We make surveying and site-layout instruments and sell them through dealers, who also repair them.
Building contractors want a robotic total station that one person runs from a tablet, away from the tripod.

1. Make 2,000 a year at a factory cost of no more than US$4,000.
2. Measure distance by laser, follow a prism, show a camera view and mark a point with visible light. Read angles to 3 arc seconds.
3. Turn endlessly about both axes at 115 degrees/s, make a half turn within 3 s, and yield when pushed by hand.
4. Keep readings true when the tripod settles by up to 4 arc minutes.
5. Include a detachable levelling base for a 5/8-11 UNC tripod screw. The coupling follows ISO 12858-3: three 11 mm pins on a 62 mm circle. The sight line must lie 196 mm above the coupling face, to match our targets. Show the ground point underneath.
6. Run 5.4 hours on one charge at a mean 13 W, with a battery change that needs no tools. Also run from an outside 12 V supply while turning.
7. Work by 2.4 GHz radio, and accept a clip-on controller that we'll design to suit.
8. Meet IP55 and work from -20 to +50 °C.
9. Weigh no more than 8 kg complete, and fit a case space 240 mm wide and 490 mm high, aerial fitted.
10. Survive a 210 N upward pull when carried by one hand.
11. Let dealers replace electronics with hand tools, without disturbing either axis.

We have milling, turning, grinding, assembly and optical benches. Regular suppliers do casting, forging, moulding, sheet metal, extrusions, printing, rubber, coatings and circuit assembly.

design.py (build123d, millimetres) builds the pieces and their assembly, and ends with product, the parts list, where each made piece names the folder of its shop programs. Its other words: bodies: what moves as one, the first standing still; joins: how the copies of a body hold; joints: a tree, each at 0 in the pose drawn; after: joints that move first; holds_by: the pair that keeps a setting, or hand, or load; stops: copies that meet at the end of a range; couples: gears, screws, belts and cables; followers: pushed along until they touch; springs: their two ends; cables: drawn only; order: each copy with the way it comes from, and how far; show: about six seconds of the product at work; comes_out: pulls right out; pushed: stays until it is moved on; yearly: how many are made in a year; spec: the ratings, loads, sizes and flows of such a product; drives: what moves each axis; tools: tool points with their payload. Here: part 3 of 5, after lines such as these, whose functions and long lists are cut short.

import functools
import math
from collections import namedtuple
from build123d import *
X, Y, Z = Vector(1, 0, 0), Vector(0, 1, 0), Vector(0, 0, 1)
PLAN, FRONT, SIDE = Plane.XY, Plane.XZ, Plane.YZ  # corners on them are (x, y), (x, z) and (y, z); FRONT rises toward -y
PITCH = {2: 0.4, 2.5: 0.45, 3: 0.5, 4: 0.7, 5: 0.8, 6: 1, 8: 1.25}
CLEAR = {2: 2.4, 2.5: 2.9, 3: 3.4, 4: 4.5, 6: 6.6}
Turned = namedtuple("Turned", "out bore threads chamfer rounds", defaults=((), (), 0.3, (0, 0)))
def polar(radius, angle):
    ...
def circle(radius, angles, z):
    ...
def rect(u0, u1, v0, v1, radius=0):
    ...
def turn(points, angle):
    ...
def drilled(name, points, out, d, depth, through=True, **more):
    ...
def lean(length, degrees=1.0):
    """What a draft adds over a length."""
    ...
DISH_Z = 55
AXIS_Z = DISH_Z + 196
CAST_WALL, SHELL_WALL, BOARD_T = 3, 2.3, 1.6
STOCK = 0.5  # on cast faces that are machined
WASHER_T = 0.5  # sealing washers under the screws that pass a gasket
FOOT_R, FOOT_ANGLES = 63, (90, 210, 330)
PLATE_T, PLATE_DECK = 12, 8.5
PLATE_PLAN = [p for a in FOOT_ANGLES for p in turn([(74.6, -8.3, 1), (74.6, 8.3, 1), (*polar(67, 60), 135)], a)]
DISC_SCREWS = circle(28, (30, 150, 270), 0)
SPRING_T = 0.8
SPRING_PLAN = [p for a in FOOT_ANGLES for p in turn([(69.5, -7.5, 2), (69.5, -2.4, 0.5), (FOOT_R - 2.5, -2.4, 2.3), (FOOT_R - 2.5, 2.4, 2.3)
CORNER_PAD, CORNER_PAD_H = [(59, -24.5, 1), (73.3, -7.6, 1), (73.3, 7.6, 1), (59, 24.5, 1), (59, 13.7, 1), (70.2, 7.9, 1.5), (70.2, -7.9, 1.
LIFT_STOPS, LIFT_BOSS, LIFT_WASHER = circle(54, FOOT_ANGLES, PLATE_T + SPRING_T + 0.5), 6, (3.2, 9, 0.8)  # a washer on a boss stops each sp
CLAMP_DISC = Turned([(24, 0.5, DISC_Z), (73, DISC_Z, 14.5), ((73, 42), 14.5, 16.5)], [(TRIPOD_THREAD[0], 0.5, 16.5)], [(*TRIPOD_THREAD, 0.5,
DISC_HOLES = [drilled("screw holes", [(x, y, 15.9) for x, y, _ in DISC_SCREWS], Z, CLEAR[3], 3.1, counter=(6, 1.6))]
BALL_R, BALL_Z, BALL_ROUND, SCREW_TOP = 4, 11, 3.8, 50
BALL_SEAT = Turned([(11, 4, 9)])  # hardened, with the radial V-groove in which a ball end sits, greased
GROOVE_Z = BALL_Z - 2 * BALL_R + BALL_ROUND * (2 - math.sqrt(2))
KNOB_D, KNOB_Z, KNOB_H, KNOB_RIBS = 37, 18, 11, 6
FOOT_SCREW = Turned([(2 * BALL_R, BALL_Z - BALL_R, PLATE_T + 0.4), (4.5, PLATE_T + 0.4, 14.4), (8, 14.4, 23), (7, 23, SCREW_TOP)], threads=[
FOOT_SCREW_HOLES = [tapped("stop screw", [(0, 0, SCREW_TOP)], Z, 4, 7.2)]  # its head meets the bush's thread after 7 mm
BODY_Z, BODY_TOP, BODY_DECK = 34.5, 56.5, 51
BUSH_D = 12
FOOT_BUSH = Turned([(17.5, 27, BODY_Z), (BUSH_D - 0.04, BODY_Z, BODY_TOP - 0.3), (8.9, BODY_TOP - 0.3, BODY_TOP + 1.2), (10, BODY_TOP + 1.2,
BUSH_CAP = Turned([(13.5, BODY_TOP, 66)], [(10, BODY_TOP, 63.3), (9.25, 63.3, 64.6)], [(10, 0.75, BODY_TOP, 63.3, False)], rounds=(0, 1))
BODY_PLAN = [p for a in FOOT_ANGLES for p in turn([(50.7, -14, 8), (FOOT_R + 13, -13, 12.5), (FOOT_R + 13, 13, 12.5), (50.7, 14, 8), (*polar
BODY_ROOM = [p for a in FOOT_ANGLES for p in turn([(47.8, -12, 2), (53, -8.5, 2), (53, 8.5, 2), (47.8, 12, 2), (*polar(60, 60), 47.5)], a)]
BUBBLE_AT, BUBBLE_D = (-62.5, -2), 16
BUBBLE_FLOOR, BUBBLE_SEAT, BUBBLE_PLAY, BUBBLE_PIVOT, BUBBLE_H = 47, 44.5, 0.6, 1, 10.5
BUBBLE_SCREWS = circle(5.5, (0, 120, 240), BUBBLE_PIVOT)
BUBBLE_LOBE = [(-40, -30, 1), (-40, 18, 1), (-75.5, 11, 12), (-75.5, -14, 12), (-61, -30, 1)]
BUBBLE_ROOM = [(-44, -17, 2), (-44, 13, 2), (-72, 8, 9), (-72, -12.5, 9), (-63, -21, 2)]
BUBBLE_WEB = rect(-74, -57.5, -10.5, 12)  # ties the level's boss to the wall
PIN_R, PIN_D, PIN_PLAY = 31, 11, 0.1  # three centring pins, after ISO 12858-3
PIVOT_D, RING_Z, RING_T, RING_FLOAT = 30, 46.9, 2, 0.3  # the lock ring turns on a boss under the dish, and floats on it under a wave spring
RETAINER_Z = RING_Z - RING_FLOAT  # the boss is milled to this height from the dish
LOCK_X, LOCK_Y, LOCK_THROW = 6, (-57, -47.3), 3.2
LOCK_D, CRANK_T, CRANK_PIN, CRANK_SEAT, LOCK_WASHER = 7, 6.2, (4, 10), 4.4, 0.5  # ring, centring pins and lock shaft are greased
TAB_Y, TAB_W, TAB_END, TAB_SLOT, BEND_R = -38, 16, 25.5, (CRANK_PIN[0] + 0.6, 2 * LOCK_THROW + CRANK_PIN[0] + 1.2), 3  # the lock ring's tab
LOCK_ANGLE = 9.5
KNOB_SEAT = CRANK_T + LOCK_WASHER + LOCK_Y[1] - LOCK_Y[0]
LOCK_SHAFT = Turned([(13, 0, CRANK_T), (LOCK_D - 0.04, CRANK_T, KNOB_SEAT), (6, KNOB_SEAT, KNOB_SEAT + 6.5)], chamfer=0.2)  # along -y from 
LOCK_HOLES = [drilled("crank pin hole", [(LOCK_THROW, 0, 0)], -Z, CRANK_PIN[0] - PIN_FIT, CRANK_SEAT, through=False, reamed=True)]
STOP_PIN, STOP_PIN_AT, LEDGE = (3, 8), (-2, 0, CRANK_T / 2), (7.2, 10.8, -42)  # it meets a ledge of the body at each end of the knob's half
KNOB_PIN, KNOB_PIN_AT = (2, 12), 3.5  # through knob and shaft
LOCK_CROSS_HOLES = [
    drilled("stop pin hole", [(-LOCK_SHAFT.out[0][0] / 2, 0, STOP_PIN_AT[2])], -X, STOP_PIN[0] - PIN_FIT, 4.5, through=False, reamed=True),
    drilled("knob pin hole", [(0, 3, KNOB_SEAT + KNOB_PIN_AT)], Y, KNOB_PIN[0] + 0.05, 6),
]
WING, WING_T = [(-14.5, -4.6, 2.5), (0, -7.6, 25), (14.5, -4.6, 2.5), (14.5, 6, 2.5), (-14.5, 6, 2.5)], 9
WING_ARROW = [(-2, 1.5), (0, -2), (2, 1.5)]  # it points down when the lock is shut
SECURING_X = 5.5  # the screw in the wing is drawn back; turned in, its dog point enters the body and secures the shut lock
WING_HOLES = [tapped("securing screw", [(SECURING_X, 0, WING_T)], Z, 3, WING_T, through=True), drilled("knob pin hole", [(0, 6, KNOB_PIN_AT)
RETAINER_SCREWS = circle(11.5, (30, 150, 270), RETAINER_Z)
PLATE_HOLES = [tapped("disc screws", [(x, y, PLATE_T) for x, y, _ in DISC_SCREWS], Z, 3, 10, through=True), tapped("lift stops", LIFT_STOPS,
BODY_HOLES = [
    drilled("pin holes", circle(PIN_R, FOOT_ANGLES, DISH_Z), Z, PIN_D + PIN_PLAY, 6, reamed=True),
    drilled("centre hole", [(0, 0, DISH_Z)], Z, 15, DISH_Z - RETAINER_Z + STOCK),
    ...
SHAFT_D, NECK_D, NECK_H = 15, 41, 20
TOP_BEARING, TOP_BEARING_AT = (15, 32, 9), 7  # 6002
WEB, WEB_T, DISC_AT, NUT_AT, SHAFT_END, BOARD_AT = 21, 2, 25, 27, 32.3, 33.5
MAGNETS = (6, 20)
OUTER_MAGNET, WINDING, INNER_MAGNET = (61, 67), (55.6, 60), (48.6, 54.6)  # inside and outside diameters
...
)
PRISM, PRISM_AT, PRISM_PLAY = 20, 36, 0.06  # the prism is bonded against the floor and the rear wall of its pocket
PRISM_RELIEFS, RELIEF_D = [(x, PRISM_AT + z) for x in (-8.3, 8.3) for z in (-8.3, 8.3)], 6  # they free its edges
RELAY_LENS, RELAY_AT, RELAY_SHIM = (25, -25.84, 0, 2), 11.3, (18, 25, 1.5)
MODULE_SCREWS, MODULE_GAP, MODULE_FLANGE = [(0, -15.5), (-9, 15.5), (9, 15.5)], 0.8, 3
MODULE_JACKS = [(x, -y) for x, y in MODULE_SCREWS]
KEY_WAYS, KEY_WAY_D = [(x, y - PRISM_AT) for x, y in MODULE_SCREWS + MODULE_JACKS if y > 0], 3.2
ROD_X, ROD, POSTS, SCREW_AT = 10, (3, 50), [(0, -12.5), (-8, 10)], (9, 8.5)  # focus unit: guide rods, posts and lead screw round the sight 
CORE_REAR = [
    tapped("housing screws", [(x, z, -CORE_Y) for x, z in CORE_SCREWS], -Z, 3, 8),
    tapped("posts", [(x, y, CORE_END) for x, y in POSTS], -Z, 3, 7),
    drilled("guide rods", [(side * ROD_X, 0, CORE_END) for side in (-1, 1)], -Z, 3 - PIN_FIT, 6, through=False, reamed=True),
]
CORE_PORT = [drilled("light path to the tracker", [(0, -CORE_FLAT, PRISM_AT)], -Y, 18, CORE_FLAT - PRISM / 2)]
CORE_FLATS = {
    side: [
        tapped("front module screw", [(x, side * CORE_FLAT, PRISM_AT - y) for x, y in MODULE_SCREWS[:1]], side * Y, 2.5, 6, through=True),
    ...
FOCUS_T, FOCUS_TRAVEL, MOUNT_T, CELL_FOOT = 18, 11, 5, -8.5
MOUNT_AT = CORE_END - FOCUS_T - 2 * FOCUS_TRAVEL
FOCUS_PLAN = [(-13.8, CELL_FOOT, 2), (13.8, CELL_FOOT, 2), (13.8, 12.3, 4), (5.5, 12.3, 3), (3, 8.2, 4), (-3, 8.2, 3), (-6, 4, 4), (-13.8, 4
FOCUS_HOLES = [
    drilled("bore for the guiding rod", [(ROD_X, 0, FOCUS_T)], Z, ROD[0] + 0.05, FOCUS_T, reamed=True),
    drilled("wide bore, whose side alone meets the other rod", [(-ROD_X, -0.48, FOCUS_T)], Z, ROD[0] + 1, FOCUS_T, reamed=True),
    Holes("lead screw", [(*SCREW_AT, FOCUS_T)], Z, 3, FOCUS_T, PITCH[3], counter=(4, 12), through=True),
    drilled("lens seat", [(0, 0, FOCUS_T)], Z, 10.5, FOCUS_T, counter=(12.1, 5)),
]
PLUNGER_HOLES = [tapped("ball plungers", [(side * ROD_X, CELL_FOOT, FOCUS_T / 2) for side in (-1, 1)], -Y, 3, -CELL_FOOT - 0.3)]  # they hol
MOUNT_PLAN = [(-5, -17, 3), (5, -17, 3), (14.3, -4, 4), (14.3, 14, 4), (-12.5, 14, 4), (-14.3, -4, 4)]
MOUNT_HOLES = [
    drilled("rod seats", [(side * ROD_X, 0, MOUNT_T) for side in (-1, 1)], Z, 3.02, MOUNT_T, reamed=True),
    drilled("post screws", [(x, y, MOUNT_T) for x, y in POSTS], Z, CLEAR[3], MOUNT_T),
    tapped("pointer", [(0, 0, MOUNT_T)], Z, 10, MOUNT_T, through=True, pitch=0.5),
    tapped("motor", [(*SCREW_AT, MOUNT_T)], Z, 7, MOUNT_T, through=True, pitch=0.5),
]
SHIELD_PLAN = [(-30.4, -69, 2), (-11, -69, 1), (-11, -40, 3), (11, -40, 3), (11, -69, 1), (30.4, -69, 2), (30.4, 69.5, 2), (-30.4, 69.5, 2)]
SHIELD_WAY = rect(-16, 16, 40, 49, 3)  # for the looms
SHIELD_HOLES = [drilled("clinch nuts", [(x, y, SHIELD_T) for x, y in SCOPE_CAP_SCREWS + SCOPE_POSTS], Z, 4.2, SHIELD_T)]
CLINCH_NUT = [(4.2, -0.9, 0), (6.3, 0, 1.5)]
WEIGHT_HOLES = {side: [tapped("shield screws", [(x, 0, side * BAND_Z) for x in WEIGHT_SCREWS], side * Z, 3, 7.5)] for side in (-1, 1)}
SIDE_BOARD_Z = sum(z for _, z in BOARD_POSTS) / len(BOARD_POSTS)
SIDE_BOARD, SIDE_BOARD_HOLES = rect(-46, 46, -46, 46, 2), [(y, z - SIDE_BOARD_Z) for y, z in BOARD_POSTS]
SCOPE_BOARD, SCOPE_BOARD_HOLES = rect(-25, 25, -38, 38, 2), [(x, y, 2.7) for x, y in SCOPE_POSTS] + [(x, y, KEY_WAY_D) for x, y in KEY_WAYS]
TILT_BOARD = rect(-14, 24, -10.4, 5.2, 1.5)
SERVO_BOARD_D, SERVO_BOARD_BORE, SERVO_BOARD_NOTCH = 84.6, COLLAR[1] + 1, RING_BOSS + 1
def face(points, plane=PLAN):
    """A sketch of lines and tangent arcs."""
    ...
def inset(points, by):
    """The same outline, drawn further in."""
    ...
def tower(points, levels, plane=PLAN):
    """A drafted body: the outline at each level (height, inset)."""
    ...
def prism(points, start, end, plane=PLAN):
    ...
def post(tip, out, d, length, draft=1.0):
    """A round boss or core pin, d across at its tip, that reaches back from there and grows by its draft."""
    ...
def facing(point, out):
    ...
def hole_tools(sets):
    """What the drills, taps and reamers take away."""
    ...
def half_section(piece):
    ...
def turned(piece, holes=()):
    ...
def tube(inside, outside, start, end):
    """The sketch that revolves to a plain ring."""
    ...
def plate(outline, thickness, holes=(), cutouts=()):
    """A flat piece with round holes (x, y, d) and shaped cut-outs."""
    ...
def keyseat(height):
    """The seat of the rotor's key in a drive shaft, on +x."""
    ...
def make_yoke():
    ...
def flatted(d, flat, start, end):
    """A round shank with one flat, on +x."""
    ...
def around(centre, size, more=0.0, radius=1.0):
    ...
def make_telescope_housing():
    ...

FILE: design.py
def make_battery_grip():
    return plate(BATTERY_GRIP, BATTERY_GRIP_T)


def make_loom_grommet():
    """A knife slit from the rim lets each loom in."""
    return plate(inset(LOOM_WINDOW, 0.2), 3, list(zip(LOOM_Y, LOOM_Z, LOOM_HOLES)))


# ---- Tribrach
@functools.cache
def foot_plate_casting():
    seat_d, seat_z, _ = BALL_SEAT.out[0]
    with BuildPart() as foot:
        add(tower(PLATE_PLAN, [(0, 0), (PLATE_T - 0.5, lean(11.5, 3)), (PLATE_T, 1.1)]))
        add(tower(inset(PLATE_PLAN, 4), [(0, 0), (PLATE_DECK - 1, lean(7.5, 3)), (PLATE_DECK, 1.4)]), mode=Mode.SUBTRACT)
        add(post((0, 0, 0), -Z, 31, PLATE_DECK, 3))
        for angle in FOOT_ANGLES:
            add([post((*polar(FOOT_R, angle), 1.5), -Z, seat_d + 5, PLATE_DECK - 0.5, 3), tower(turn(CORNER_PAD, angle), [(PLATE_T - 0.2, 0), (PLATE_T + CORNER_PAD_H, lean(1.5, 10))])])
            add([tower(turn(rect(14, far, -1.2, 1.2), angle + more), [(2, 0), (PLATE_DECK + 1, -0.4)]) for more, far in ((0, FOOT_R - 5), (60, 54))])
        add([post((x, y, 3), -Z, 7, 6, 3) for x, y, _ in DISC_SCREWS + LIFT_STOPS] + [post(at, Z, LIFT_BOSS, 2, 3) for at in LIFT_STOPS])
        add([post(at, -Z, seat_d + 0.06, PLATE_T) for at in circle(FOOT_R, FOOT_ANGLES, seat_z)], mode=Mode.SUBTRACT)
        add(post((0, 0, -1), -Z, CLAMP_DISC.out[0][0] + 0.2, 14, 2), mode=Mode.SUBTRACT)
    return foot.part


def make_foot_plate():
    with BuildPart() as foot:
        add(foot_plate_casting())
        add(hole_tools(PLATE_HOLES), mode=Mode.SUBTRACT)
    return foot.part


def make_ball_seat():
    top = BALL_SEAT.out[0][2] + 1
    with BuildPart() as seat:
        revolve(half_section(BALL_SEAT), Axis.Z)
        extrude(face([(0, GROOVE_Z), (top - GROOVE_Z, top), (GROOVE_Z - top, top)], SIDE), 10, both=True, mode=Mode.SUBTRACT)
    return seat.part


def make_spring_plate():
    return plate(SPRING_PLAN, SPRING_T, [(0, 0, 24.5), *[(x, y, CLEAR[3]) for x, y, _ in DISC_SCREWS], *[(x, y, LIFT_BOSS + 0.6) for x, y, _ in LIFT_STOPS]])


def make_clamp_disc():
    return turned(CLAMP_DISC, DISC_HOLES)


def make_foot_screw():
    return turned(FOOT_SCREW, FOOT_SCREW_HOLES)


def make_foot_bush():
    return turned(FOOT_BUSH)


def make_bush_cap():
    return turned(BUSH_CAP)


def make_foot_knob():
    """Six lobes of four ribs each; it stands on z = 0."""
    tip, root = KNOB_D / 2, KNOB_D / 2 - 0.9
    lobe = [polar(root - 0.8, -22), *[polar(r, a + more) for a in (-15, -5, 5, 15) for r, more in ((tip, -2.5), (tip, 2.5), (root, 5))][:-1], polar(root - 0.8, 22)]
    with BuildPart() as knob:
        add(tower([p for k in range(KNOB_RIBS) for p in turn(lobe, 5 + k * 360 / KNOB_RIBS)], [(0, 0), (KNOB_H, lean(KNOB_H, 0.7))]))
        revolve(face([(0, 0), (tip - 1.5, 0), (tip + 0.5, 2), (tip + 0.5, KNOB_H - 2), (tip - 1.5, KNOB_H), (0, KNOB_H)], FRONT), Axis.Z, mode=Mode.INTERSECT)
        revolve(face([(6.4, 0), (14.8, 0), (14.6, KNOB_H - 2.2), (11.4, KNOB_H - 2.2), (11.2, 3.3), (6.5, 3.3)], FRONT), Axis.Z, mode=Mode.SUBTRACT)
        add([post((0, 0, 5.6), -Z, 18.2, 6), post((0, 0, -1), -Z, 7.92, 8, 0)], mode=Mode.SUBTRACT)
    return knob.part


def tribrach_pins():
    """The cored holes for the bushes and the centring pins."""
    bushes = [post(at, Z, BUSH_D - 1.6, BODY_TOP - BODY_Z + 1) for at in circle(FOOT_R, FOOT_ANGLES, BODY_TOP + 0.5)]
    return bushes + [post(at, Z, PIN_D - 1.5, 9, 2) for at in circle(PIN_R, FOOT_ANGLES, BODY_TOP)]


def lock_pin():
    return post((LOCK_X, LOCK_Y[1], BODY_Z), Y, LOCK_D - 1.6, LOCK_Y[1] - LOCK_Y[0], 2)


@functools.cache
def tribrach_casting():
    height = BODY_TOP - BODY_Z
    with BuildPart() as body:
        for outline in (BODY_PLAN, BUBBLE_LOBE):
            add(tower(outline, [(BODY_Z, 0), (BODY_TOP - 0.6, lean(height)), (BODY_TOP, 0.95)]))
        add(tower(BODY_ROOM, [(BODY_Z, 0), (BODY_DECK, lean(height, 1.5))]), mode=Mode.SUBTRACT)
        add(tower(BUBBLE_ROOM, [(BODY_Z, 0), (52.5, lean(18, 2))]), mode=Mode.SUBTRACT)
        add(post((*BUBBLE_AT, BUBBLE_SEAT), -Z, BUBBLE_D + 5, 10, 2))
        add(tower(BUBBLE_WEB, [(BUBBLE_SEAT, 0), (BUBBLE_SEAT + 10, -lean(10, 2))]) & prism(inset(BUBBLE_ROOM, -1), BODY_Z, BODY_TOP))
        add([post((0, 0, RETAINER_Z - STOCK), -Z, PIVOT_D - 0.3, 5 + STOCK, 2), *[post((x, y, RING_Z + RING_T + RING_FLOAT), -Z, 18, 3, 5) for x, y, _ in circle(PIN_R, FOOT_ANGLES, 0)]])
        add([post((LOCK_X, LOCK_Y[0], BODY_Z), -Y, 12.5, LOCK_Y[1] - LOCK_Y[0], 0), post((LOCK_X + SECURING_X, LOCK_Y[0], BODY_Z), -Y, 6, 5.5, 0)])
        for side in (-1, 1):
            ledge = rect(*sorted(LOCK_X + side * x for x in LEDGE[:2]), -52.5, LEDGE[2], 1)
            add(tower(ledge, [(BODY_Z + STOP_PIN[0] / 2, 0), (BODY_DECK + 1, -lean(16, 0.6))]) & prism(inset(BODY_ROOM, -1), BODY_Z, BODY_TOP))
        add(tower(rect(LOCK_X - 8, LOCK_X + 8, -49.5, LOCK_Y[1] - 0.1), [(BODY_Z, 0), (BODY_DECK + 1, -lean(17.5, 0.55))]))
        add([post((0, 0, DISH_Z + STOCK), -Z, BASE_D - 0.6, 2, 5), post((0, 0, 52.5), Z, 13.2, 7, 3), post((*BUBBLE_AT, BUBBLE_FLOOR), -Z, BUBBLE_D + BUBBLE_PLAY, 10, 1)], mode=Mode.SUBTRACT)
        add([*tribrach_pins(), lock_pin()], mode=Mode.SUBTRACT)
    return body.part


def make_tribrach_body():
    with BuildPart() as body:
        add(tribrach_casting())
        add([post((0, 0, DISH_Z), -Z, BASE_D + 0.8, 3, 0), post((0, 0, RETAINER_Z), Z, PIVOT_D + 2, 2, 0)], mode=Mode.SUBTRACT)
        add(hole_tools(BODY_HOLES), mode=Mode.SUBTRACT)
    return body.part


def lock_ring_flat(tab_end):
    """The lock ring's sketch, with its tab running out flat to y = tab_end."""
    with BuildSketch() as ring:
        Circle(25)
        for angle in FOOT_ANGLES:
            add(face(turn([(18, -14), (40.5, -8, 6), (39.5, 15, 6), (15, 18)], angle)))
        add(face(rect(LOCK_X + LOCK_THROW - TAB_W / 2, LOCK_X + LOCK_THROW + TAB_W / 2, tab_end, -15)))
        Circle(PIVOT_D / 2 + 0.2, mode=Mode.SUBTRACT)
        for angle in FOOT_ANGLES:
            SlotArc(Edge.make_circle(PIN_R, start_angle=angle, end_angle=angle + LOCK_ANGLE), RING_SLOT, mode=Mode.SUBTRACT)
            with Locations(polar(PIN_R, angle + LOCK_ANGLE)):
                Circle(PIN_D / 2 + 0.6, mode=Mode.SUBTRACT)
    return ring.sketch


def make_lock_ring():
    """It lies on z = 0, as when locked."""
    start, middle = TAB_Y + RING_T + BEND_R, LOCK_X + LOCK_THROW
    with BuildPart() as ring:
        extrude(lock_ring_flat(start), RING_T)
        tab = [(start + 0.5, 0), (start + 0.5, RING_T), (TAB_Y, RING_T, BEND_R + RING_T), (TAB_Y, TAB_END - RING_Z), (TAB_Y + RING_T, TAB_END - RING_Z), (TAB_Y + RING_T, 0, BEND_R)]
        extrude(face(tab, SIDE.offset(middle)), TAB_W / 2, both=True)
        slot = around((middle, BODY_Z - RING_Z), TAB_SLOT, 0, 1.2)
        extrude(face(slot, FRONT.offset(-TAB_Y)), RING_T, dir=Y, mode=Mode.SUBTRACT)
    return ring.part


def make_ring_retainer():
    with BuildPart() as retainer:
        extrude(Face(Wire.make_circle(22)), 2)
        add(hole_tools([drilled("centre", [(0, 0, 2)], Z, 15, 2), drilled("screws", [(x, y, 2) for x, y, _ in RETAINER_SCREWS], Z, CLEAR[3], 2)]), mode=Mode.SUBTRACT)
    return retainer.part


def make_lock_shaft():
    return turned(LOCK_SHAFT, LOCK_HOLES + LOCK_CROSS_HOLES)


def knob_moulding():
    with BuildPart() as hollow:  # round the hub and the boss of the securing screw
        add(tower(inset(WING, 2.2), [(0, 0), (6.7, lean(7, 2))]))
        add([post((0, 0, 0), -Z, 11, 7), post((SECURING_X, 0, 0), -Z, 6, 7)], mode=Mode.SUBTRACT)
    with BuildPart() as knob:
        add(tower(WING, [(0, 0), (WING_T, lean(WING_T, 2))]))
        fillet(knob.faces().sort_by(Axis.Z)[-1].edges(), 1.2)
        add([hollow.part, post((0, 0, 6.8), Z, 5.94, 7, 0), post((SECURING_X, 0, 6.8), Z, 2, 7), prism(WING_ARROW, WING_T - 0.4, WING_T)], mode=Mode.SUBTRACT)
    return knob.part


def make_lock_knob():
    with BuildPart() as knob:
        add(knob_moulding())
        add(hole_tools(WING_HOLES), mode=Mode.SUBTRACT)
    return knob.part


# ---- Base and axis 1
def make_base():
    with BuildPart() as base:
        revolve(half_section(BASE), Axis.Z)
        add([post(at, Z, PIN_D, 2, 0) for at in circle(PIN_R, FOOT_ANGLES, PIN_SEAT)], mode=Mode.SUBTRACT)
        add(post((*polar(LEAD_NOTCH[0], SOCKET_ANGLE), BASE_FLOOR), -Z, LEAD_NOTCH[1], 16, 0), mode=Mode.SUBTRACT)
        add(hole_tools(BASE_HOLES + BASE_PORTS), mode=Mode.SUBTRACT)
    return base.part


def make_centring_pin():
    return turned(CENTRING_PIN, PIN_HOLES)


def make_spindle():
    with BuildPart() as spindle:
        revolve(half_section(SPINDLE), Axis.Z)
        add([*hole_tools(SPINDLE_HOLES + SPINDLE_PORT + PLUMMET_HOLES), keyseat(DRIVE_Z + WEB)], mode=Mode.SUBTRACT)
    return spindle.part


def hub_casting():
    with BuildPart() as hub:
        revolve(face(HUB_CAST, FRONT), Axis.Z)
    return hub.part


def make_hub():
    with BuildPart() as hub:
        add(hub_casting())
        revolve(half_section(HUB), Axis.Z, mode=Mode.INTERSECT)
        add(hole_tools(HUB_HOLES), mode=Mode.SUBTRACT)
    return hub.part


def socket_room():
    half, room = SOCKET_W / 2, [(51.5, 75), (51.9, 60), (53.5, 60), (66, 71.2), (66.2, 75)]
    return prism(room, -half, half, FRONT) & tower(rect(40, 75, 2.5 - half, half - 2.5), [(75, 0), (56, lean(19, 2))])


def socket_casting():
    """It points along +x from the base's rim."""
    half, neck, low = SOCKET_W / 2, SOCKET_SIDE[-1][1], 59
    with BuildPart() as housing:
        extrude(face(SOCKET_SIDE, FRONT), half + 1, both=True)
        add(tower(rect(40, 75, -half, half), [(SOCKET_TOP, 0), (56, lean(16.5, 1.5))]), mode=Mode.INTERSECT)
        add(socket_room(), mode=Mode.SUBTRACT)
        saddle = face([(BASE_D / 2, neck), (BASE_D / 2 + 2.55, neck), (BASE_D / 2 + 2.45, low), (BASE_D / 2 + 0.08, low)], FRONT)
        add(Solid.revolve(saddle, 76, Axis.Z).rotate(Axis.Z, -38))
        add(tower(rect(BASE_D / 2 + 0.3, 50, -4, 4), [(neck, 0), (low, lean(6.5, 2))]))
    return housing.part


def make_socket_housing():
    with BuildPart() as housing:
        add(socket_casting())
        add(hole_tools(SOCKET_HOLES), mode=Mode.SUBTRACT)
    return housing.part


def make_socket_lid():
    return plate(rect(SOCKET_SIDE[0][0], SOCKET_SIDE[3][0], -SOCKET_W / 2, SOCKET_W / 2, 1), 1)


def make_tilt_vessel():
    with BuildPart() as vessel:
        revolve(half_section(TILT_VESSEL), Axis.Z)
        add(post((0, 0, WINDOW_AT), -Z.rotate(Axis.Y, WINDOW_TILT), WINDOW[0] + 0.1, 4, 0), mode=Mode.SUBTRACT)
    return vessel.part


def make_tilt_hood():
    with BuildPart() as hood:
        revolve(half_section(TILT_HOOD), Axis.Z)
        with BuildSketch(PLAN.offset(HOOD_FLANGE)):
            Circle(TILT_HOOD.out[-1][0])
            add(face(HOOD_ARM), mode=Mode.SUBTRACT)
        extrude(amount=HOOD_H, mode=Mode.SUBTRACT)
        for pocket in (LIGHT_WAY, TILT_POCKET):
            extrude(face(pocket, PLAN.offset(TILT_FLOOR)), HOOD_H, dir=Z, mode=Mode.SUBTRACT)
        add([post((x, y, TILT_FLOOR), -Z, HOOD_HOLES[0].d, HOOD_H, 0) for x, y, _ in HOOD_HOLES[0].points], mode=Mode.SUBTRACT)
        add(post((0, 0, TILT_LEDGE), -Z.rotate(Axis.X, LENS_LEAN), TILT_LENS[0] + 0.1, 3, 0), mode=Mode.SUBTRACT)
        add(hole_tools(HOOD_HOLES[1:] + HOOD_END), mode=Mode.SUBTRACT)
    return hood.part


def make_tilt_lid():
    return plate(HOOD_ARM, 1)


# ---- Direct drive
def lead_slots():
    half = LEAD_SLOT / 2
    slot = [(-half - 0.1, -2), (half + 0.1, -2), (half, LEAD_AT + half, half - 0.1), (-half, LEAD_AT + half, half - 0.1)]
    return [prism(slot, 35, 43, SIDE).rotate(Axis.Z, angle) for angle in LEAD_ANGLES]


def ring_room():
    return post((0, 0, DECK[0]), Z, RING_WALL[0] - 0.6, DECK[0] + 2, 0.6)


@functools.cache
def ring_casting():
    bore, collar, top = COLLAR
    with BuildPart() as cup:
        revolve(face([(0, -STOCK), (RING_WALL[1] / 2, -STOCK), (RING_WALL[1] / 2 - 0.4, DECK[1], 0.5), (collar / 2 + 0.1, DECK[1], 0.4), (collar / 2, top + STOCK), (0, top + STOCK)], FRONT), Axis.Z)
        add([post((x, y, high), Z, RING_BOSS, high + STOCK, 0.55) for points, high in ((RING_SCREWS, DECK[1]), (SERVO_SCREWS, BOARD_AT)) for x, y, _ in points])
        add([post((x, y, top + STOCK), Z, RING_BOSS, top - DECK[0]) for x, y, _ in HOOD_SCREWS])
        add([ring_room(), post((0, 0, DECK[0] - 1), -Z, bore - 1, 13), *lead_slots()], mode=Mode.SUBTRACT)
    return cup.part


def head_seat(side):
    return around((0, side * HEAD_R), HEAD, 0.05, HEAD_SEAT - 0.05)


def make_drive_ring():
    with BuildPart() as cup:
        add(ring_casting())
        revolve(tube(COLLAR[0], 90, 0, COLLAR[2]), Axis.Z, mode=Mode.INTERSECT)
        add([prism(head_seat(side), DECK[0] - 1, DECK[1] + 1) for side in (-1, 1)], mode=Mode.SUBTRACT)
        add(hole_tools(RING_BELOW + RING_ABOVE), mode=Mode.SUBTRACT)
    return cup.part


def keyed(piece):
    with BuildPart() as part:
        revolve(half_section(piece), Axis.Z)
        extrude(face(rect(0, KEYWAY_TO, -KEY[0] / 2 - 0.01, KEY[0] / 2 + 0.01), PLAN.offset(WEB)), KEY[2], mode=Mode.SUBTRACT)
    return part.part


def make_magnet_holder():
    return keyed(MAGNET_HOLDER)


def make_inner_iron():
    return keyed(INNER_IRON)


def make_rotor_spacer():
    return turned(ROTOR_SPACER)


# ---- Axis 2
def make_drive_trunnion():
    with BuildPart() as trunnion:
        revolve(half_section(DRIVE_TRUNNION), Axis.Z)
        add([*hole_tools(TRUNNION_HOLES), keyseat(DRIVE_X + WEB)], mode=Mode.SUBTRACT)
    return trunnion.part


def make_contact_trunnion():
    return turned(CONTACT_TRUNNION, CONTACT_HOLES)


def make_labyrinth_ring():
    return turned(LABYRINTH_RING)


def make_elevation_housing():
    return turned(ELEVATION_HOUSING, HOUSING_HOLES)


def make_bearing_ring():
    return turned(BEARING_RING, BEARING_RING_HOLES)


def make_slip_ring_bridge():
    reach = BRIDGE_POSTS[1][0]
    outline = [(-reach - 4.5, -4.5, 3), (0, -24, 20), (reach + 4.5, -4.5, 3), (reach + 4.5, 4.5, 3), (0, 24, 20), (-reach - 4.5, 4.5, 3)]
    return plate(outline, BRIDGE_T, [(0, 0, 12.8), *[(x, y, h.d) for h in BRIDGE_HOLES for x, y, _ in h.points]])


# ---- Optics
def make_objective_cell():
    return turned(OBJECTIVE_CELL)


def make_lens_ring():
    (wide, deep), face_z = LENS_RING_SLOT, LENS_RING.out[0][2]
    with BuildPart() as retainer:
        revolve(half_section(LENS_RING), Axis.Z)
        add(prism(rect(-25, 25, -wide / 2, wide / 2), face_z - deep, face_z + 1), mode=Mode.SUBTRACT)
    return retainer.part

def make_optical_core():
    with BuildPart() as core:
        revolve(half_section(OPTICAL_CORE), Axis.Z)
        for side in (-1, 1):
            extrude(face(rect(-30, 30, CORE_END - 1, CORE_FLAT_END), FRONT.offset(-side * CORE_FLAT)), 10, dir=side * Y, mode=Mode.SUBTRACT)
            add(post((0, side * RELAY_AT, PRISM_AT), -side * Y, RELAY_LENS[0] + 0.1, 10, 0), mode=Mode.SUBTRACT)
        extrude(face(around((0, PRISM_AT), (PRISM, PRISM), PRISM_PLAY / 2, 3.1), FRONT.offset(PRISM / 2)), 30, dir=Y, mode=Mode.SUBTRACT)
        add([post((x, -PRISM / 2, z), -Y, RELIEF_D, 30, 0) for x, z in PRISM_RELIEFS], mode=Mode.SUBTRACT)
        add(hole_tools(CORE_PORT + CORE_REAR + CORE_FLATS[-1] + CORE_FLATS[1]), mode=Mode.SUBTRACT)
    return core.part


def make_focus_cell():
    with BuildPart() as cell:
        extrude(face(FOCUS_PLAN), FOCUS_T, dir=Z)
        add(hole_tools(FOCUS_HOLES + PLUNGER_HOLES), mode=Mode.SUBTRACT)
    return cell.part


def make_pointer_mount():
    with BuildPart() as mount:
        extrude(face(MOUNT_PLAN), MOUNT_T, dir=Z)
        add(hole_tools(MOUNT_HOLES), mode=Mode.SUBTRACT)
    return mount.part


def make_shield_plate():
    holes = [(x, y, CLEAR[2.5]) for x, y in COLUMNS] + [(x, WEIGHT_Y, CLEAR[3]) for x in WEIGHT_SCREWS] + [(x, y, h.d) for h in SHIELD_HOLES for x, y, _ in h.points]
    return plate(SHIELD_PLAN, SHIELD_T, holes + [(x, y, KEY_WAY_D) for x, y in KEY_WAYS], [SHIELD_WAY])


def make_balance_weight():
    with BuildPart() as weight:
        Box(*WEIGHT, 2 * BAND_Z)
        add(hole_tools(WEIGHT_HOLES[-1] + WEIGHT_HOLES[1]), mode=Mode.SUBTRACT)
    return weight.part


def make_rear_plate():
    return plate(inset(REAR_PAD, 0.5), 1.5, [(x, z, CLEAR[2.5]) for x, z in REAR_PLATE_SCREWS])


def make_latch_spring():
    outside, wire = LATCH_SPRING
    return ring(outside - 2 * wire, outside, 0, SPRING_FITTED)


# ---- Bare circuit boards
def make_main_board():
    return plate(SIDE_BOARD, BOARD_T, [(x, y, 2.7) for x, y in SIDE_BOARD_HOLES])


def make_power_board():
    return plate(SIDE_BOARD, BOARD_T, [(x, y, 2.7) for x, y in SIDE_BOARD_HOLES])


def make_servo_board():
    with BuildPart() as board:
        revolve(tube(SERVO_BOARD_BORE, SERVO_BOARD_D, 0, BOARD_T), Axis.Z)
        with Locations(*[(x, y, BOARD_T) for x, y, _ in SERVO_SCREWS]):
            Hole(2.7 / 2)
        with Locations(*[(x, y, BOARD_T) for x, y, _ in HOOD_SCREWS]):
            Hole(SERVO_BOARD_NOTCH / 2)
    return board.part


def make_tilt_board():
    return plate(TILT_BOARD, BOARD_T, [(x, y, 2.7) for x, y in TILT_SCREWS])


def make_display_board():
    return plate(DISPLAY_BOARD, BOARD_T, [(x, z, 2.4) for x, z in DISPLAY_SCREWS])


def make_distance_board():
    return plate(SCOPE_BOARD, BOARD_T, SCOPE_BOARD_HOLES)


def make_video_board():
    return plate(SCOPE_BOARD, BOARD_T, SCOPE_BOARD_HOLES)


# ---- Bought parts
def ring(inside, outside, start, end, holes=()):
    with BuildPart() as part:
        revolve(tube(inside, outside, start, end), Axis.Z)
        if holes:
            add(hole_tools(holes), mode=Mode.SUBTRACT)
    return part.part


def block(outline, start, end, holes=()):
    with BuildPart() as part:
        extrude(face(outline, PLAN.offset(start)), end - start, dir=Z)
        if holes:
            add(hole_tools(holes), mode=Mode.SUBTRACT)
    return part.part


def hexagon(across):
    return [polar(across / math.sqrt(3), 60 * k) for k in range(6)]


def cap_screw(d, length):
    """ISO 4762."""
    head, key = {2: (3.8, 1.5), 2.5: (4.5, 2), 3: (5.5, 2.5), 4: (7, 3), 6: (10, 5)}[d]
    with BuildPart() as screw:
        revolve(face([(0, -length), (0.38 * d, -length), (d / 2, 0.12 * d - length), (d / 2, 0), (head / 2, 0), (head / 2, 0.9 * d), (0.45 * head, d), (0, d)], FRONT), Axis.Z)
        extrude(face(hexagon(key), PLAN.offset(0.45 * d)), d, dir=Z, mode=Mode.SUBTRACT)
    return screw.part


def pan_screw(d, length):
    """ISO 7045, or a pointed screw for plastics."""
    head, high, point = {2: (4, 1.6, 0.25), 2.2: (4.2, 1.8, 1.8), 2.5: (5, 2.1, 0.3), 2.9: (5.5, 2.4, 2.3), 3: (5.6, 2.4, 0.35)}[d]
    with BuildPart() as screw:
        revolve(face([(0, -length), (max(d / 2 - point, 0.25), -length), (d / 2, point - length), (d / 2, 0), (head / 2, 0), (head / 2, 0.45 * high), (0.3 * head, high), (0, high)], FRONT), Axis.Z)
        for angle in (0, 90):
            extrude(face(turn(rect(-0.25 * head, 0.25 * head, -0.3, 0.3), angle), PLAN.offset(0.45 * high)), high, dir=Z, mode=Mode.SUBTRACT)
    return screw.part


def sunk_screw(length):
    """ISO 10642, M3."""
    with BuildPart() as screw:
        revolve(face([(0, -length), (1.15, -length), (1.5, 0.35 - length), (1.5, -1.86), (3.36, 0), (0, 0)], FRONT), Axis.Z)
        extrude(face(hexagon(2), PLAN.offset(-1.2)), 2, dir=Z, mode=Mode.SUBTRACT)
    return screw.part


def set_screw(d, length, dog=0):
    """ISO 4026, or with a dog point ISO 4028; its socket end lies on z = 0."""
    point = [(d / 3, -length), (d / 3, dog - length), (d / 2, dog + d / 6 - length)] if dog else [(0.38 * d, -length), (d / 2, 0.12 * d - length)]
    with BuildPart() as screw:
        revolve(face([(0, -length), *point, (d / 2, 0), (0, 0)], FRONT), Axis.Z)
        extrude(face(hexagon(d / 2)), 0.39 * length, dir=-Z, mode=Mode.SUBTRACT)
    return screw.part


def make_ball_plunger():
    """Its ball is drawn pressed in by half of its stroke, with the tip on z = 0."""
    with BuildPart() as plunger:
        revolve(half_section(Turned([(3, -7.2, -0.2)], chamfer=0.24)), Axis.Z)
        with Locations((0, 0, -0.75)):
            Sphere(0.75)
        extrude(face(rect(-2, 2, -0.2, 0.2), PLAN.offset(-7.2)), 0.5, dir=Z, mode=Mode.SUBTRACT)
    return plunger.part


def dowel(d, length):
    return turned(Turned([(d, 0, length)], chamfer=0.15 * d))


def standoff(d, across, length):
    """Male and female, with a stud 6 long."""
    pitch = PITCH[d]
    up, down = (Align.CENTER, Align.CENTER, Align.MIN), (Align.CENTER, Align.CENTER, Align.MAX)
    with BuildPart() as part:
        Cylinder(0.59 * across, length, align=up)
        chamfer(part.edges().filter_by(GeomType.CIRCLE), 0.08 * across)
        with BuildSketch():
            RegularPolygon(across / 2, 6, major_radius=False, rotation=30)
        extrude(amount=length, mode=Mode.INTERSECT)
        with Locations((0, 0, length)):
            Cylinder(d / 2, min(6, length - 1.5), align=down, mode=Mode.SUBTRACT)
        Cylinder(d / 2 - 0.65 * pitch, 1.5 * pitch, align=down)
        with Locations((0, 0, -1.5 * pitch)):
            Cylinder(d / 2, 6 - 1.5 * pitch, align=down)
        chamfer(part.edges().group_by(Axis.Z)[0], 0.6 * pitch)
    return part.part


def bearing_inner(d, outside, width):
    return turned(Turned([(d + 0.32 * (outside - d), 0, width)], [(d, 0, width)]))


def bearing_outer(d, outside, width):
    return turned(Turned([(outside, 0, width)], [(d + 0.32 * (outside - d) + 0.6, 0, width)]))


def clinch_nut(d):
    return turned(Turned(CLINCH_NUT, [(d, CLINCH_NUT[0][1], CLINCH_NUT[1][2])], chamfer=0.05))


def sealing_washer():
    return ring(3.05, 5.8, 0, WASHER_T)


def shaft_nut(d, outside, high, slot=4):
    """A slotted round nut."""
    with BuildPart() as nut:
        revolve(tube(d, outside, 0, high), Axis.Z)
        with PolarLocations(outside / 2, 4):
            Box(slot, slot, 2 * high, mode=Mode.SUBTRACT)
    return nut.part


def lens(d, front, back, thick):
    """Two round faces whose radii are above 0 if their centres lie below; the lower one's vertex is at z = 0."""
    with BuildPart() as part:
        with BuildSketch(FRONT):
            with BuildLine():
                ends = []
                for radius, z in ((front, thick), (back, 0)):
                    spots = [(r, z - (radius - math.copysign(math.sqrt(radius**2 - r**2), radius) if radius else 0)) for r in (0, d / 4, d / 2)]
                    ends.append(ThreePointArc(*spots) if radius else Line(spots[0], spots[2]))
                Line(ends[0] @ 0, ends[1] @ 0)
                Line(ends[0] @ 1, ends[1] @ 1)
            make_face()
        revolve(axis=Axis.Z)
    return part.part


def make_circular_bubble():
    """The vial in its cup, whose pivot stands on z = 0."""
    cup = Turned([((1.5, 4), 0, BUBBLE_PIVOT), (BUBBLE_D, BUBBLE_PIVOT, BUBBLE_H)], rounds=(0, 1))
    return turned(cup, [drilled("screws", BUBBLE_SCREWS, -Z, 2, 3.5, through=False)])


def make_circlip():
    """DIN 472, sprung into its groove; it thins toward its lugs, and its gap is at -y."""
    outer, (wide, lug, gap, hole) = CIRCLIP_GROOVE[0] / 2, CIRCLIP_FORM
    reach, across = outer - lug + hole, gap / 2 + hole
    angle = math.asin(across / reach)
    with BuildPart() as clip:
        with BuildSketch() as flat:
            Circle(outer + wide)
            with Locations((0, -0.2 * wide)):
                Circle(outer - 0.8 * wide, mode=Mode.SUBTRACT)
            with Locations(Rot(0, 0, math.degrees(angle)) * Pos(-gap / 4, -outer)):
                Rectangle(2 * hole + gap / 2, 2 * lug)
            mirror(about=SIDE)
            Circle(outer, mode=Mode.INTERSECT)
            Rectangle(gap, 2 * outer, align=(Align.CENTER, Align.MAX), mode=Mode.SUBTRACT)
            fillet(flat.vertices(), 0.2 * wide)
            with Locations(*[(side * across, -reach * math.cos(angle)) for side in (-1, 1)]):
                Circle(hole / 2, mode=Mode.SUBTRACT)
        extrude(amount=CIRCLIP_T)
    return clip.part


def make_winding():
    foot, thick = WINDING_FOOT
    with BuildPart() as winding:
        revolve(tube(NECK_D + 0.1, foot, 0, thick), Axis.Z)
        revolve(tube(*WINDING, thick, MAGNETS[1] + 0.4), Axis.Z)
        add(hole_tools([drilled("screws", [(x, y, thick) for x, y, _ in WINDING_SCREWS], Z, CLEAR[2.5], thick)]), mode=Mode.SUBTRACT)
        extrude(face(turn(rect(30.2, 40, -3.5, 3.5), LEAD_ANGLES[0])), thick, dir=Z, mode=Mode.SUBTRACT)
    return winding.part


def make_capsule_stator():
    with BuildPart() as stator:
        revolve(half_section(Turned([(12.4, 42.3, BRIDGE_X + BRIDGE_T), (24, BRIDGE_X + BRIDGE_T, BRIDGE_X + BRIDGE_T + 2.4)])), Axis.Z)
        add(hole_tools([drilled("screws", [(x, y, BRIDGE_X + BRIDGE_T + 2.4) for x, y, _ in CAPSULE_SCREWS], Z, CLEAR[2.5], 2.4)]), mode=Mode.SUBTRACT)
    return stator.part


def make_capsule_rotor():
    with BuildPart() as rotor:
        revolve(tube(0, 7, CAPSULE_PLUG[3], 42.2), Axis.Z)
        add(flatted(*CAPSULE_PLUG))
    return rotor.part


def make_capsule_socket():
    d, flat, start, end = CAPSULE_PLUG
    with BuildPart() as socket:
        revolve(half_section(Turned([(TRUNNION_PILOT - 0.1, PAD_BACK, PILOT_X - 0.1), (7, PILOT_X - 0.1, end)])), Axis.Z)
        add(flatted(d + 0.04, flat + 0.02, start, end + 1), mode=Mode.SUBTRACT)
    return socket.part


def make_read_head():
    """Its flange is screwed to the deck of the drive ring, and its spring contacts meet pads under the servo board."""
    with BuildPart() as head:
        extrude(face(around((0, 0), HEAD, 0, HEAD_SEAT), PLAN.offset(DECK[0])), DECK[1] - DECK[0], dir=Z)
        extrude(face(around((0, 0), HEAD, 1), PLAN.offset(DECK[1])), BOARD_AT - DECK[1] - 0.5, dir=Z)
        extrude(face(around((0, 0), HEAD_FLANGE[:2]), PLAN.offset(DECK[1])), HEAD_FLANGE[2], dir=Z)
        add(hole_tools([drilled("screws", [(x, 0, DECK[1] + HEAD_FLANGE[2]) for x in (-HEAD_SCREW_X, HEAD_SCREW_X)], Z, CLEAR[2], HEAD_FLANGE[2])]), mode=Mode.SUBTRACT)
        with Locations((0, 0, BOARD_AT - 0.3)), GridLocations(5, 1.27, 2, 4):
            Box(1.5, 0.5, 0.6)
    return head.part


def make_base_socket():
    """A push-pull socket under its rubber dust cap."""
    return turned(Turned([(8, -6, 0), (11, 0, 2), (9, 2, 7), (11.5, 7, 11.5)]))


def optical_module():
    """It stands over a flat of the optical core; y runs along the sight line."""
    with BuildPart() as module:
        extrude(face(rect(-13, 13, -19.5, 19.5, 3)), MODULE_FLANGE)
        extrude(face(rect(-13, 13, -12, 12, 2)), 17)
        add(hole_tools([drilled("screws", [(x, y, MODULE_FLANGE) for x, y in points], Z, d, MODULE_FLANGE) for points, d in ((MODULE_SCREWS, CLEAR[2.5]), (MODULE_JACKS, 2.5))]), mode=Mode.SUBTRACT)
    return module.part


def make_contact_strip():
    """Five pads, each sunk in a well."""
    with BuildPart() as strip:
        extrude(face(around((0, 0), CONTACT_STRIP[:2])), CONTACT_STRIP[2])
        with Locations((0, 0, CONTACT_STRIP[2])), GridLocations(CONTACT_PITCH, 0, 5, 1):
            Hole(1.2, 0.8)
    return strip.part


def make_battery():
    """Its contact face lies on z = 0; the other has a tab to pull it out by."""
    thick, low, (wide, root, end) = BATTERY[0], BAY_ROOM[0][1], PULL_TAB
    with BuildPart() as pack:
        extrude(face(around((0, low + BATTERY[2] / 2), BATTERY[1:], 0, 4)), thick)
        extrude(face(inset(BAY_KEY, -0.8)), BAY_KEY_H + 0.3, mode=Mode.SUBTRACT)
        extrude(face([(root, thick), (root + 8, thick), (end, thick + 2), (end, thick + 2.5), (root + 8, thick + 0.5), (root, thick + 0.5)], SIDE), wide / 2, both=True)
    return pack.part


def make_battery_contacts():
    """The leaves are drawn as the pack presses them."""
    with BuildPart() as contacts:
        extrude(face(inset(CONTACT_WINDOW, -2), PLAN.offset(-1.5)), 1.5)
        extrude(face(inset(CONTACT_WINDOW, 0.1)), 1)
        with Locations((0, (CONTACT_WINDOW[0][1] + CONTACT_WINDOW[2][1]) / 2, 1.4)), GridLocations(5, 0, 4, 1):
            Box(2, 5, 1.2)
    return contacts.part


def make_antenna_socket():
    """Its hexagon stands on z = 0."""
    with BuildPart() as socket:
        extrude(face(hexagon(8)), 2)
        revolve(face(rect(0, 3.175, 2, 8.5), FRONT), Axis.Z)
        add(flatted(6.35, ANTENNA_FLAT, -8.6, 0))
        revolve(face(rect(0, 2, -9.6, -8.6), FRONT), Axis.Z)
    return socket.part


def o_ring(bore, cord):
    with BuildPart() as part:
        Torus((bore + cord) / 2, cord / 2)
    return part.part


def make_grommet():
    """Its outer lip stands on z = 0."""
    with BuildPart() as grommet:
        revolve(half_section(Turned([(6.8, -SHELL_WALL - 1, -SHELL_WALL), (5.6, -SHELL_WALL, 0), (6.8, 0, 1)], [(1, -SHELL_WALL - 1, 1)])), Axis.Z)
    return grommet.part


def make_antenna():
    with BuildPart() as antenna:
        revolve(face(ANTENNA, FRONT), Axis.Z)
    return antenna.part


# ---- Places
HERE, SCOPE = Location(), Pos(0, 0, AXIS_Z)
AZIMUTH = Pos(0, 0, DRIVE_Z)
LEFT, RIGHT = Plane((0, 0, AXIS_Z), Y, -X).location, Plane((0, 0, AXIS_Z), Y, X).location
ELEVATION = LEFT * Pos(0, 0, DRIVE_X)
DRIVES = (AZIMUTH, ELEVATION)
OPTICS = SCOPE * FRONT.location
SCOPE_HALVES = (SCOPE, SCOPE * Rot(0, 180, 0))
FEET = [Pos(x, y, 0) for x, y, _ in circle(FOOT_R, FOOT_ANGLES, 0)]
LOCK = Plane((LOCK_X, LOCK_Y[1] + LOCK_WASHER + CRANK_T, BODY_Z), X, -Y).location
SOCKET = Rot(0, 0, SOCKET_ANGLE)
MAIN, POWER = Plane((-POST_X, 0, SIDE_BOARD_Z), -Y, -X).location, Plane((POST_X, 0, SIDE_BOARD_Z), Y, X).location
SERVOS = [drive * Pos(0, 0, BOARD_AT) for drive in DRIVES]
HOOD = Pos(0, 0, HOOD_Z)
TILT = HOOD * Pos(0, -TILT_FACE, TILT_AXIS) * FRONT.location
DISPLAY_PLACE = FRONT.offset(-DISPLAY_BOARD_Y - BOARD_T).location
SCOPE_BOARDS = [half * Pos(0, 0, BAND_Z + SHIELD_T + SCOPE_POST_H) for half in SCOPE_HALVES]
MODULES = [half * Pos(0, -PRISM_AT, CORE_FLAT + MODULE_GAP) for half in SCOPE_HALVES]
FOCUS = OPTICS * Pos(0, 0, CORE_END - FOCUS_TRAVEL - FOCUS_T)
MOUNT = OPTICS * Pos(0, 0, MOUNT_AT - MOUNT_T)
SIDES = (-1, 1)
LEAD_PORTS = [facing((*polar(RING_WALL[1] / 2, angle), LEAD_AT), Vector(*polar(1, angle))) for angle in LEAD_ANGLES]


def spots(place, points, z=None, down=False):
    """Places for screws at points in a place's frame, at height z, heads up or down."""
    return [place * Pos(p[0], p[1], p[2] if z is None else z) * Rot(180 * down, 0, 0) for p in points]


def each(places, piece):
    return [place * piece for place in places]


if __name__ == "__main__":
    assembly = Compound(children=[
        HERE * make_foot_plate(),  # Foot plate-1
        *each([Rot(0, 0, angle) * Pos(FOOT_R, 0, 0) for angle in FOOT_ANGLES], make_ball_seat()),  # Ball seat
        Pos(0, 0, PLATE_T) * make_spring_plate(),  # Spring plate-1
        HERE * make_clamp_disc(),  # Clamp disc-1
        *each(spots(HERE, DISC_SCREWS, 14.3), pan_screw(3, 8)),  # Disc screw
        *each(spots(HERE, LIFT_STOPS), ring(*LIFT_WASHER[:2], 0, LIFT_WASHER[2])),  # Lift washer
        *each(spots(Pos(0, 0, LIFT_WASHER[2]), LIFT_STOPS), pan_screw(3, 8)),  # Lift screw
        *each(FEET, make_foot_screw()),  # Foot screw
        *each([foot * Pos(0, 0, KNOB_Z) for foot in FEET], make_foot_knob()),  # Foot knob
        *each(FEET, make_foot_bush()),  # Foot bush
        *each([foot * Pos(0, 0, SCREW_TOP) for foot in FEET], cap_screw(4, 6)),  # Stop screw
        *each(FEET, make_bush_cap()),  # Bush cap
        HERE * make_tribrach_body(),  # Tribrach body-1
        Pos(*BUBBLE_AT, BUBBLE_FLOOR) * make_circular_bubble(),  # Circular bubble-1
        *each(spots(Pos(*BUBBLE_AT), BUBBLE_SCREWS, BUBBLE_SEAT, True), cap_screw(2, 6)),  # Bubble screw
        HERE * ring(33.3, 41.2, RING_Z + RING_T, BODY_DECK),  # Clamp spring-1
        Pos(0, 0, RING_Z) * make_lock_ring(),  # Lock ring-1
        Pos(0, 0, RETAINER_Z - RING_T) * make_ring_retainer(),  # Ring retainer-1
        *each(spots(HERE, RETAINER_SCREWS, RETAINER_Z - RING_T, True), pan_screw(3, 8)),  # Retainer screw
        LOCK * make_lock_shaft(),  # Lock shaft-1
        LOCK * Pos(LOCK_THROW, 0, CRANK_SEAT - CRANK_PIN[1]) * dowel(*CRANK_PIN),  # Crank pin-1
        LOCK * facing(STOP_PIN_AT, -X) * dowel(*STOP_PIN),  # Stop pin-1
        LOCK * Pos(0, 0, CRANK_T) * ring(LOCK_D + 0.2, 12, 0, LOCK_WASHER),  # Lock washer-1
        LOCK * Pos(0, 0, KNOB_SEAT) * make_lock_knob(),  # Lock knob-1
        LOCK * facing((0, 5.7, KNOB_SEAT + KNOB_PIN_AT), -Y) * dowel(*KNOB_PIN),  # Knob pin-1
        LOCK * Pos(SECURING_X, 0, KNOB_SEAT + 8.2) * set_screw(3, 8, 1.5),  # Securing screw-1
        HERE * make_base(),  # Base-1
        *each(spots(HERE, circle(PIN_R, FOOT_ANGLES, 0)), make_centring_pin()),  # Centring pin
        HERE * make_spindle(),  # Spindle-1
        HERE * turned(Turned([(PLUMMET_BARREL, *PLUMMET[1:])], [(4, PLUMMET[1], PLUMMET[1] + 1)])),  # Laser plummet-1
        *each([facing(h.out * (PLUMMET_BARREL / 2 + PLUMMET_SCREW[1]) + Z * PLUMMET_SCREW_Z, h.out) for h in PLUMMET_HOLES], set_screw(*PLUMMET_SCREW)),  # Plummet screw
        *each(spots(HERE, SPINDLE_SCREWS + SLIP_SCREWS, DISH_Z + 0.2, True), sunk_screw(10)),  # Base screw
        HERE * ring(*SLIP_RING, BASE_FLOOR, SLIP_SPLIT, [drilled("screws", [(x, y, SLIP_SPLIT) for x, y, _ in SLIP_SCREWS], Z, 3, 5)]),  # Slip ring tracks-1
        HERE * ring(*SLIP_RING, SLIP_SPLIT + 0.3, HUB_Z, [drilled("screws", [(x, y, HUB_Z) for x, y, _ in BRUSH_SCREWS], Z, 2.5, 6, False)]),  # Slip ring brushes-1
        *each(spots(HERE, BRUSH_SCREWS, DRIVE_Z - 2.7), cap_screw(2.5, 8)),  # Brush screw
        SOCKET * make_socket_housing(),  # Socket housing-1
        SOCKET * facing((BASE_D / 2, 0, SOCKET_Z), X) * ring(3.7, SOCKET_LEAD - 0.05, -1.5, 8.5),  # Socket sleeve-1
        SOCKET * block(*FUSE),  # Socket fuse-1
        SOCKET * Pos(0, 0, SOCKET_TOP) * make_socket_lid(),  # Socket lid-1
        *each([SOCKET * facing(at, SOCKET_OUT) for at in SOCKETS], make_base_socket()),  # Base socket
        *each([SOCKET * facing(h.points[0], h.out) * Pos(0, 0, 0.03) for h in SOCKET_HOLES[2:]], cap_screw(2.5, 8)),  # Ear screw
        Pos(0, 0, MAIN_BEARING_Z) * bearing_inner(*MAIN_BEARING),  # Main bearing inner-1
        Pos(0, 0, MAIN_BEARING_Z) * bearing_outer(*MAIN_BEARING),  # Main bearing outer-1
        HERE * make_hub(),  # Hub-1
        Pos(*HUB_DOWEL[0][:2], HUB_Z) * dowel(3, 8),  # Hub dowel-1
        Pos(*HUB_LEAD[0][:2], HUB_Z) * ring(6.1, 6.9, 0, DRIVE_Z - HUB_Z),  # Hub sleeve-1
        *each(spots(HERE, HUB_SCREWS, HUB_Z, True), cap_screw(4, 10)),  # Hub screw
        HERE * ring(*PRELOAD_WASHER, SPINDLE_FLANGE, MAIN_BEARING_Z),  # Preload washer-1
        Pos(0, 0, TOP_BEARING_Z - CIRCLIP_T) * make_circlip(),  # Hub circlip-1
        *each([drive * Pos(0, 0, TOP_BEARING_AT) for drive in DRIVES], bearing_inner(*TOP_BEARING)),  # Drive bearing inner
        *each([drive * Pos(0, 0, TOP_BEARING_AT) for drive in DRIVES], bearing_outer(*TOP_BEARING)),  # Drive bearing outer
        *each(DRIVES, make_rotor_spacer()),  # Rotor spacer
        *each([drive * Pos(SHAFT_D / 2 - KEYSEAT, 0, WEB) * SIDE.location for drive in DRIVES], block(rect(-KEY[0] / 2, KEY[0] / 2, 0, KEY[2], 1.49), 0, KEY[1])),  # Rotor key
        *each(DRIVES, make_winding()),  # Winding
        *each([s for drive in DRIVES for s in spots(drive, WINDING_SCREWS, WINDING_FOOT[1])], pan_screw(2.5, 8)),  # Winding screw
        *each(DRIVES, make_magnet_holder()),  # Magnet holder
        *each(DRIVES, make_inner_iron()),  # Inner iron
        *each(DRIVES, ring(*OUTER_MAGNET, *MAGNETS)),  # Outer magnets
        *each(DRIVES, ring(*INNER_MAGNET, *MAGNETS)),  # Inner magnets
        *each(DRIVES, ring(30.1, 70, DISC_AT, DISC_AT + 1.9)),  # Code disc
        *each([drive * Pos(0, 0, NUT_AT) for drive in DRIVES], shaft_nut(SHAFT_D, 25, 5)),  # Rotor nut
        *each(DRIVES, make_drive_ring()),  # Drive ring
        *each([s for drive in DRIVES for s in spots(drive, RING_DOWELS, -RING_DOWEL[1] / 2)], dowel(*RING_DOWEL)),  # Ring dowel
        *each([drive * port for drive in DRIVES for port in LEAD_PORTS], ring(5.5, LEAD_SLOT - 0.05, -2.8, 0)),  # Lead sleeve

        *each(SERVOS, make_servo_board()),  # Servo board
        *each([drive * Pos(0, side * HEAD_R, 0) for drive in DRIVES for side in SIDES], make_read_head()),  # Read head
        *each([s for drive in DRIVES for s in spots(drive, HEAD_SCREWS, DECK[1] + HEAD_FLANGE[2])], pan_screw(2, 3)),  # Read head screw
        *each([s for drive in DRIVES for s in spots(drive, RING_SCREWS, DECK[1])], cap_screw(2.5, 35)),  # Drive screw
        *each([s for servo in SERVOS for s in spots(servo, SERVO_SCREWS, BOARD_T)], pan_screw(2.5, 6)),  # Servo screw
        Pos(0, 0, VESSEL_Z) * make_tilt_vessel(),  # Tilt vessel-1
        Pos(0, 0, VESSEL_Z) * ring(0, POOL_D - 0.1, *OIL),  # Silicone oil-1
        Pos(0, 0, VESSEL_Z + WINDOW_AT) * Rot(0, WINDOW_TILT, 0) * ring(0, WINDOW[0], 0, WINDOW[1]),  # Vessel window-1
        HOOD * make_tilt_hood(),  # Tilt hood-1
        HOOD * Pos(0, 0, TILT_LEDGE) * Rot(LENS_LEAN, 0, 0) * lens(*TILT_LENS),  # Tilt lens-1
        HOOD * Pos(0, -TILT_PRISM / 2, TILT_FLOOR) * SIDE.location * block([(0, 0), (TILT_PRISM, 0), (0, TILT_PRISM)], -TILT_PRISM / 2, TILT_PRISM / 2),  # Tilt prism-1
        HOOD * Pos(0, 0, HOOD_H) * make_tilt_lid(),  # Tilt lid-1
        TILT * make_tilt_board(),  # Tilt board-1
        *each(spots(HOOD, HOOD_SCREWS, HOOD_FLANGE), cap_screw(2.5, 10)),  # Hood screw
        *each(spots(TILT, TILT_SCREWS, BOARD_T), pan_screw(2.5, 6)),  # Tilt screw
        HERE * make_yoke(),  # Yoke-1
        *each([SIDE.offset(side * (LOW_POCKET_X - 1.8) - 1.5).location for side in SIDES], make_loom_grommet()),  # Loom grommet
        MAIN * make_main_board(),  # Main board-1
        POWER * make_power_board(),  # Power board-1
        *each(spots(MAIN, SIDE_BOARD_HOLES, BOARD_T) + spots(POWER, SIDE_BOARD_HOLES, BOARD_T), pan_screw(2.5, 6)),  # Board screw
        SIDE.offset(POST_X).location * block(rect(-5, 39, 279, 299, 2), 0, 5, [drilled("screws", [(y, z, 5) for y, z in RADIO_POSTS], Z, CLEAR[2.5], 5)]),  # Radio-1
        *each(spots(SIDE.offset(POST_X).location, RADIO_POSTS, 5), pan_screw(2.5, 10)),  # Radio screw
        *each([side * Pos(0, 0, SCOPE_PAD - SEAL_SEAT[1] / 2) for side in (LEFT, RIGHT)], o_ring(TRUNNION_PILOT, SEAL_CORD)),  # Trunnion seal
        LEFT * make_drive_trunnion(),  # Drive trunnion-1
        RIGHT * make_contact_trunnion(),  # Contact trunnion-1
        *each(spots(LEFT, TRUNNION_SCREWS) + spots(RIGHT, TRUNNION_SCREWS), cap_screw(3, 8)),  # Trunnion screw
        RIGHT * make_labyrinth_ring(),  # Labyrinth ring-1
        ELEVATION * make_elevation_housing(),  # Elevation housing-1
        *each(spots(ELEVATION, HOUSING_SCREWS, -2.5), pan_screw(3, 8)),  # Housing screw
        ELEVATION * make_bearing_ring(),  # Bearing ring-1
        RIGHT * Pos(0, 0, SIDE_BEARING_X) * bearing_inner(*SIDE_BEARING),  # Side bearing inner-1
        RIGHT * Pos(0, 0, SIDE_BEARING_X) * bearing_outer(*SIDE_BEARING),  # Side bearing outer-1
        RIGHT * Pos(0, 0, SIDE_BEARING_X + SIDE_BEARING[2]) * turned(Turned([(26, 0, 0.5), (32, 0.5, 6)], [(SIDE_BEARING[0], 0, 6)])),  # Trunnion nut-1
        RIGHT * ring(*AXIS_SPRING, SIDE_BEARING_X + SIDE_BEARING[2], BRIDGE_X),  # Axis spring-1
        RIGHT * Pos(0, 0, BRIDGE_X) * make_slip_ring_bridge(),  # Slip ring bridge-1
        *each(spots(SIDE.location, BRIDGE_POSTS, BRIDGE_X + BRIDGE_T), pan_screw(2.5, 8)),  # Bridge screw
        RIGHT * make_capsule_stator(),  # Capsule stator-1
        RIGHT * make_capsule_rotor(),  # Capsule rotor-1
        RIGHT * make_capsule_socket(),  # Capsule socket-1
        *each(spots(RIGHT, CAPSULE_SCREWS, BRIDGE_X + BRIDGE_T + 2.4), pan_screw(2.5, 5)),  # Capsule screw
        SCOPE * make_telescope_housing(),  # Telescope housing-1
        OPTICS * make_optical_core(),  # Optical core-1
        *each([SCOPE * facing((x, CORE_Y + 5, z), Y) for x, z in CORE_SCREWS], cap_screw(3, 12)),  # Core screw
        OPTICS * make_objective_cell(),  # Objective cell-1
        OPTICS * Pos(0, 0, sum(CELL_GROOVE[1:]) / 2) * o_ring(*CELL_SEAL),  # Objective seal-1
        OPTICS * Pos(0, 0, OBJECTIVE_AT - 1.11) * lens(OBJECTIVE_D, *OBJECTIVE),  # Objective-1
        OPTICS * make_lens_ring(),  # Lens ring-1
        OPTICS * Pos(0, 0, PRISM_AT) * block(around((0, 0), (PRISM, PRISM), 0, 0), -PRISM / 2, PRISM / 2),  # Beam splitter-1
        *each([half * Pos(0, -PRISM_AT, RELAY_AT) for half in SCOPE_HALVES], ring(*RELAY_SHIM[:2], 0, RELAY_SHIM[2])),  # Relay shim
        *each([half * Pos(0, -PRISM_AT, RELAY_AT + RELAY_SHIM[2]) for half in SCOPE_HALVES], lens(*RELAY_LENS)),  # Relay lens
        MODULES[0] * optical_module(),  # Distance module-1
        MODULES[1] * optical_module(),  # Tracker module-1
        *each([s for module in MODULES for s in spots(module, MODULE_SCREWS, MODULE_FLANGE)], cap_screw(2.5, 8)),  # Module screw
        *each([s for module in MODULES for s in spots(module, MODULE_JACKS, 5 - MODULE_GAP)], set_screw(2.5, 5)),  # Collimation screw
        *each([OPTICS * Pos(side * ROD_X, 0, CORE_END + 6 - ROD[1]) for side in SIDES], dowel(*ROD)),  # Guide rod
        *each(spots(OPTICS, POSTS, CORE_END, True), standoff(3, 5.5, CORE_END - MOUNT_AT)),  # Focus post
        FOCUS * make_focus_cell(),  # Focus cell-1
        *each([FOCUS * facing((side * ROD_X, -ROD[0] / 2, FOCUS_T / 2), Y) for side in SIDES], make_ball_plunger()),  # Ball plunger
        FOCUS * Pos(0, 0, FOCUS_T - 5) * lens(12, -12.92, 0, 1.7),  # Focus lens-1
        MOUNT * make_pointer_mount(),  # Pointer mount-1
        *each(spots(MOUNT, POSTS, 0, True), cap_screw(3, 10)),  # Mount screw
        MOUNT * turned(Turned([(12, -14, 0), (10, 0, 4.5)])),  # Green pointer-1
        MOUNT * Pos(*SCREW_AT, 0) * turned(Turned([(10, -12, 0), (7, 0, 4.5)], [(3.1, -8, 4.5)])),  # Focus motor-1
        MOUNT * Pos(*SCREW_AT, 0) * turned(Turned([(3, -7.9, 34.5)])),  # Focus screw-1
        OPTICS * Pos(0, CAMERA_Z, 0) * turned(Turned([(14, 56, 68.5), (12, 68.5, 79.5)], [(7, 78.5, 79.5)])),  # Camera-1
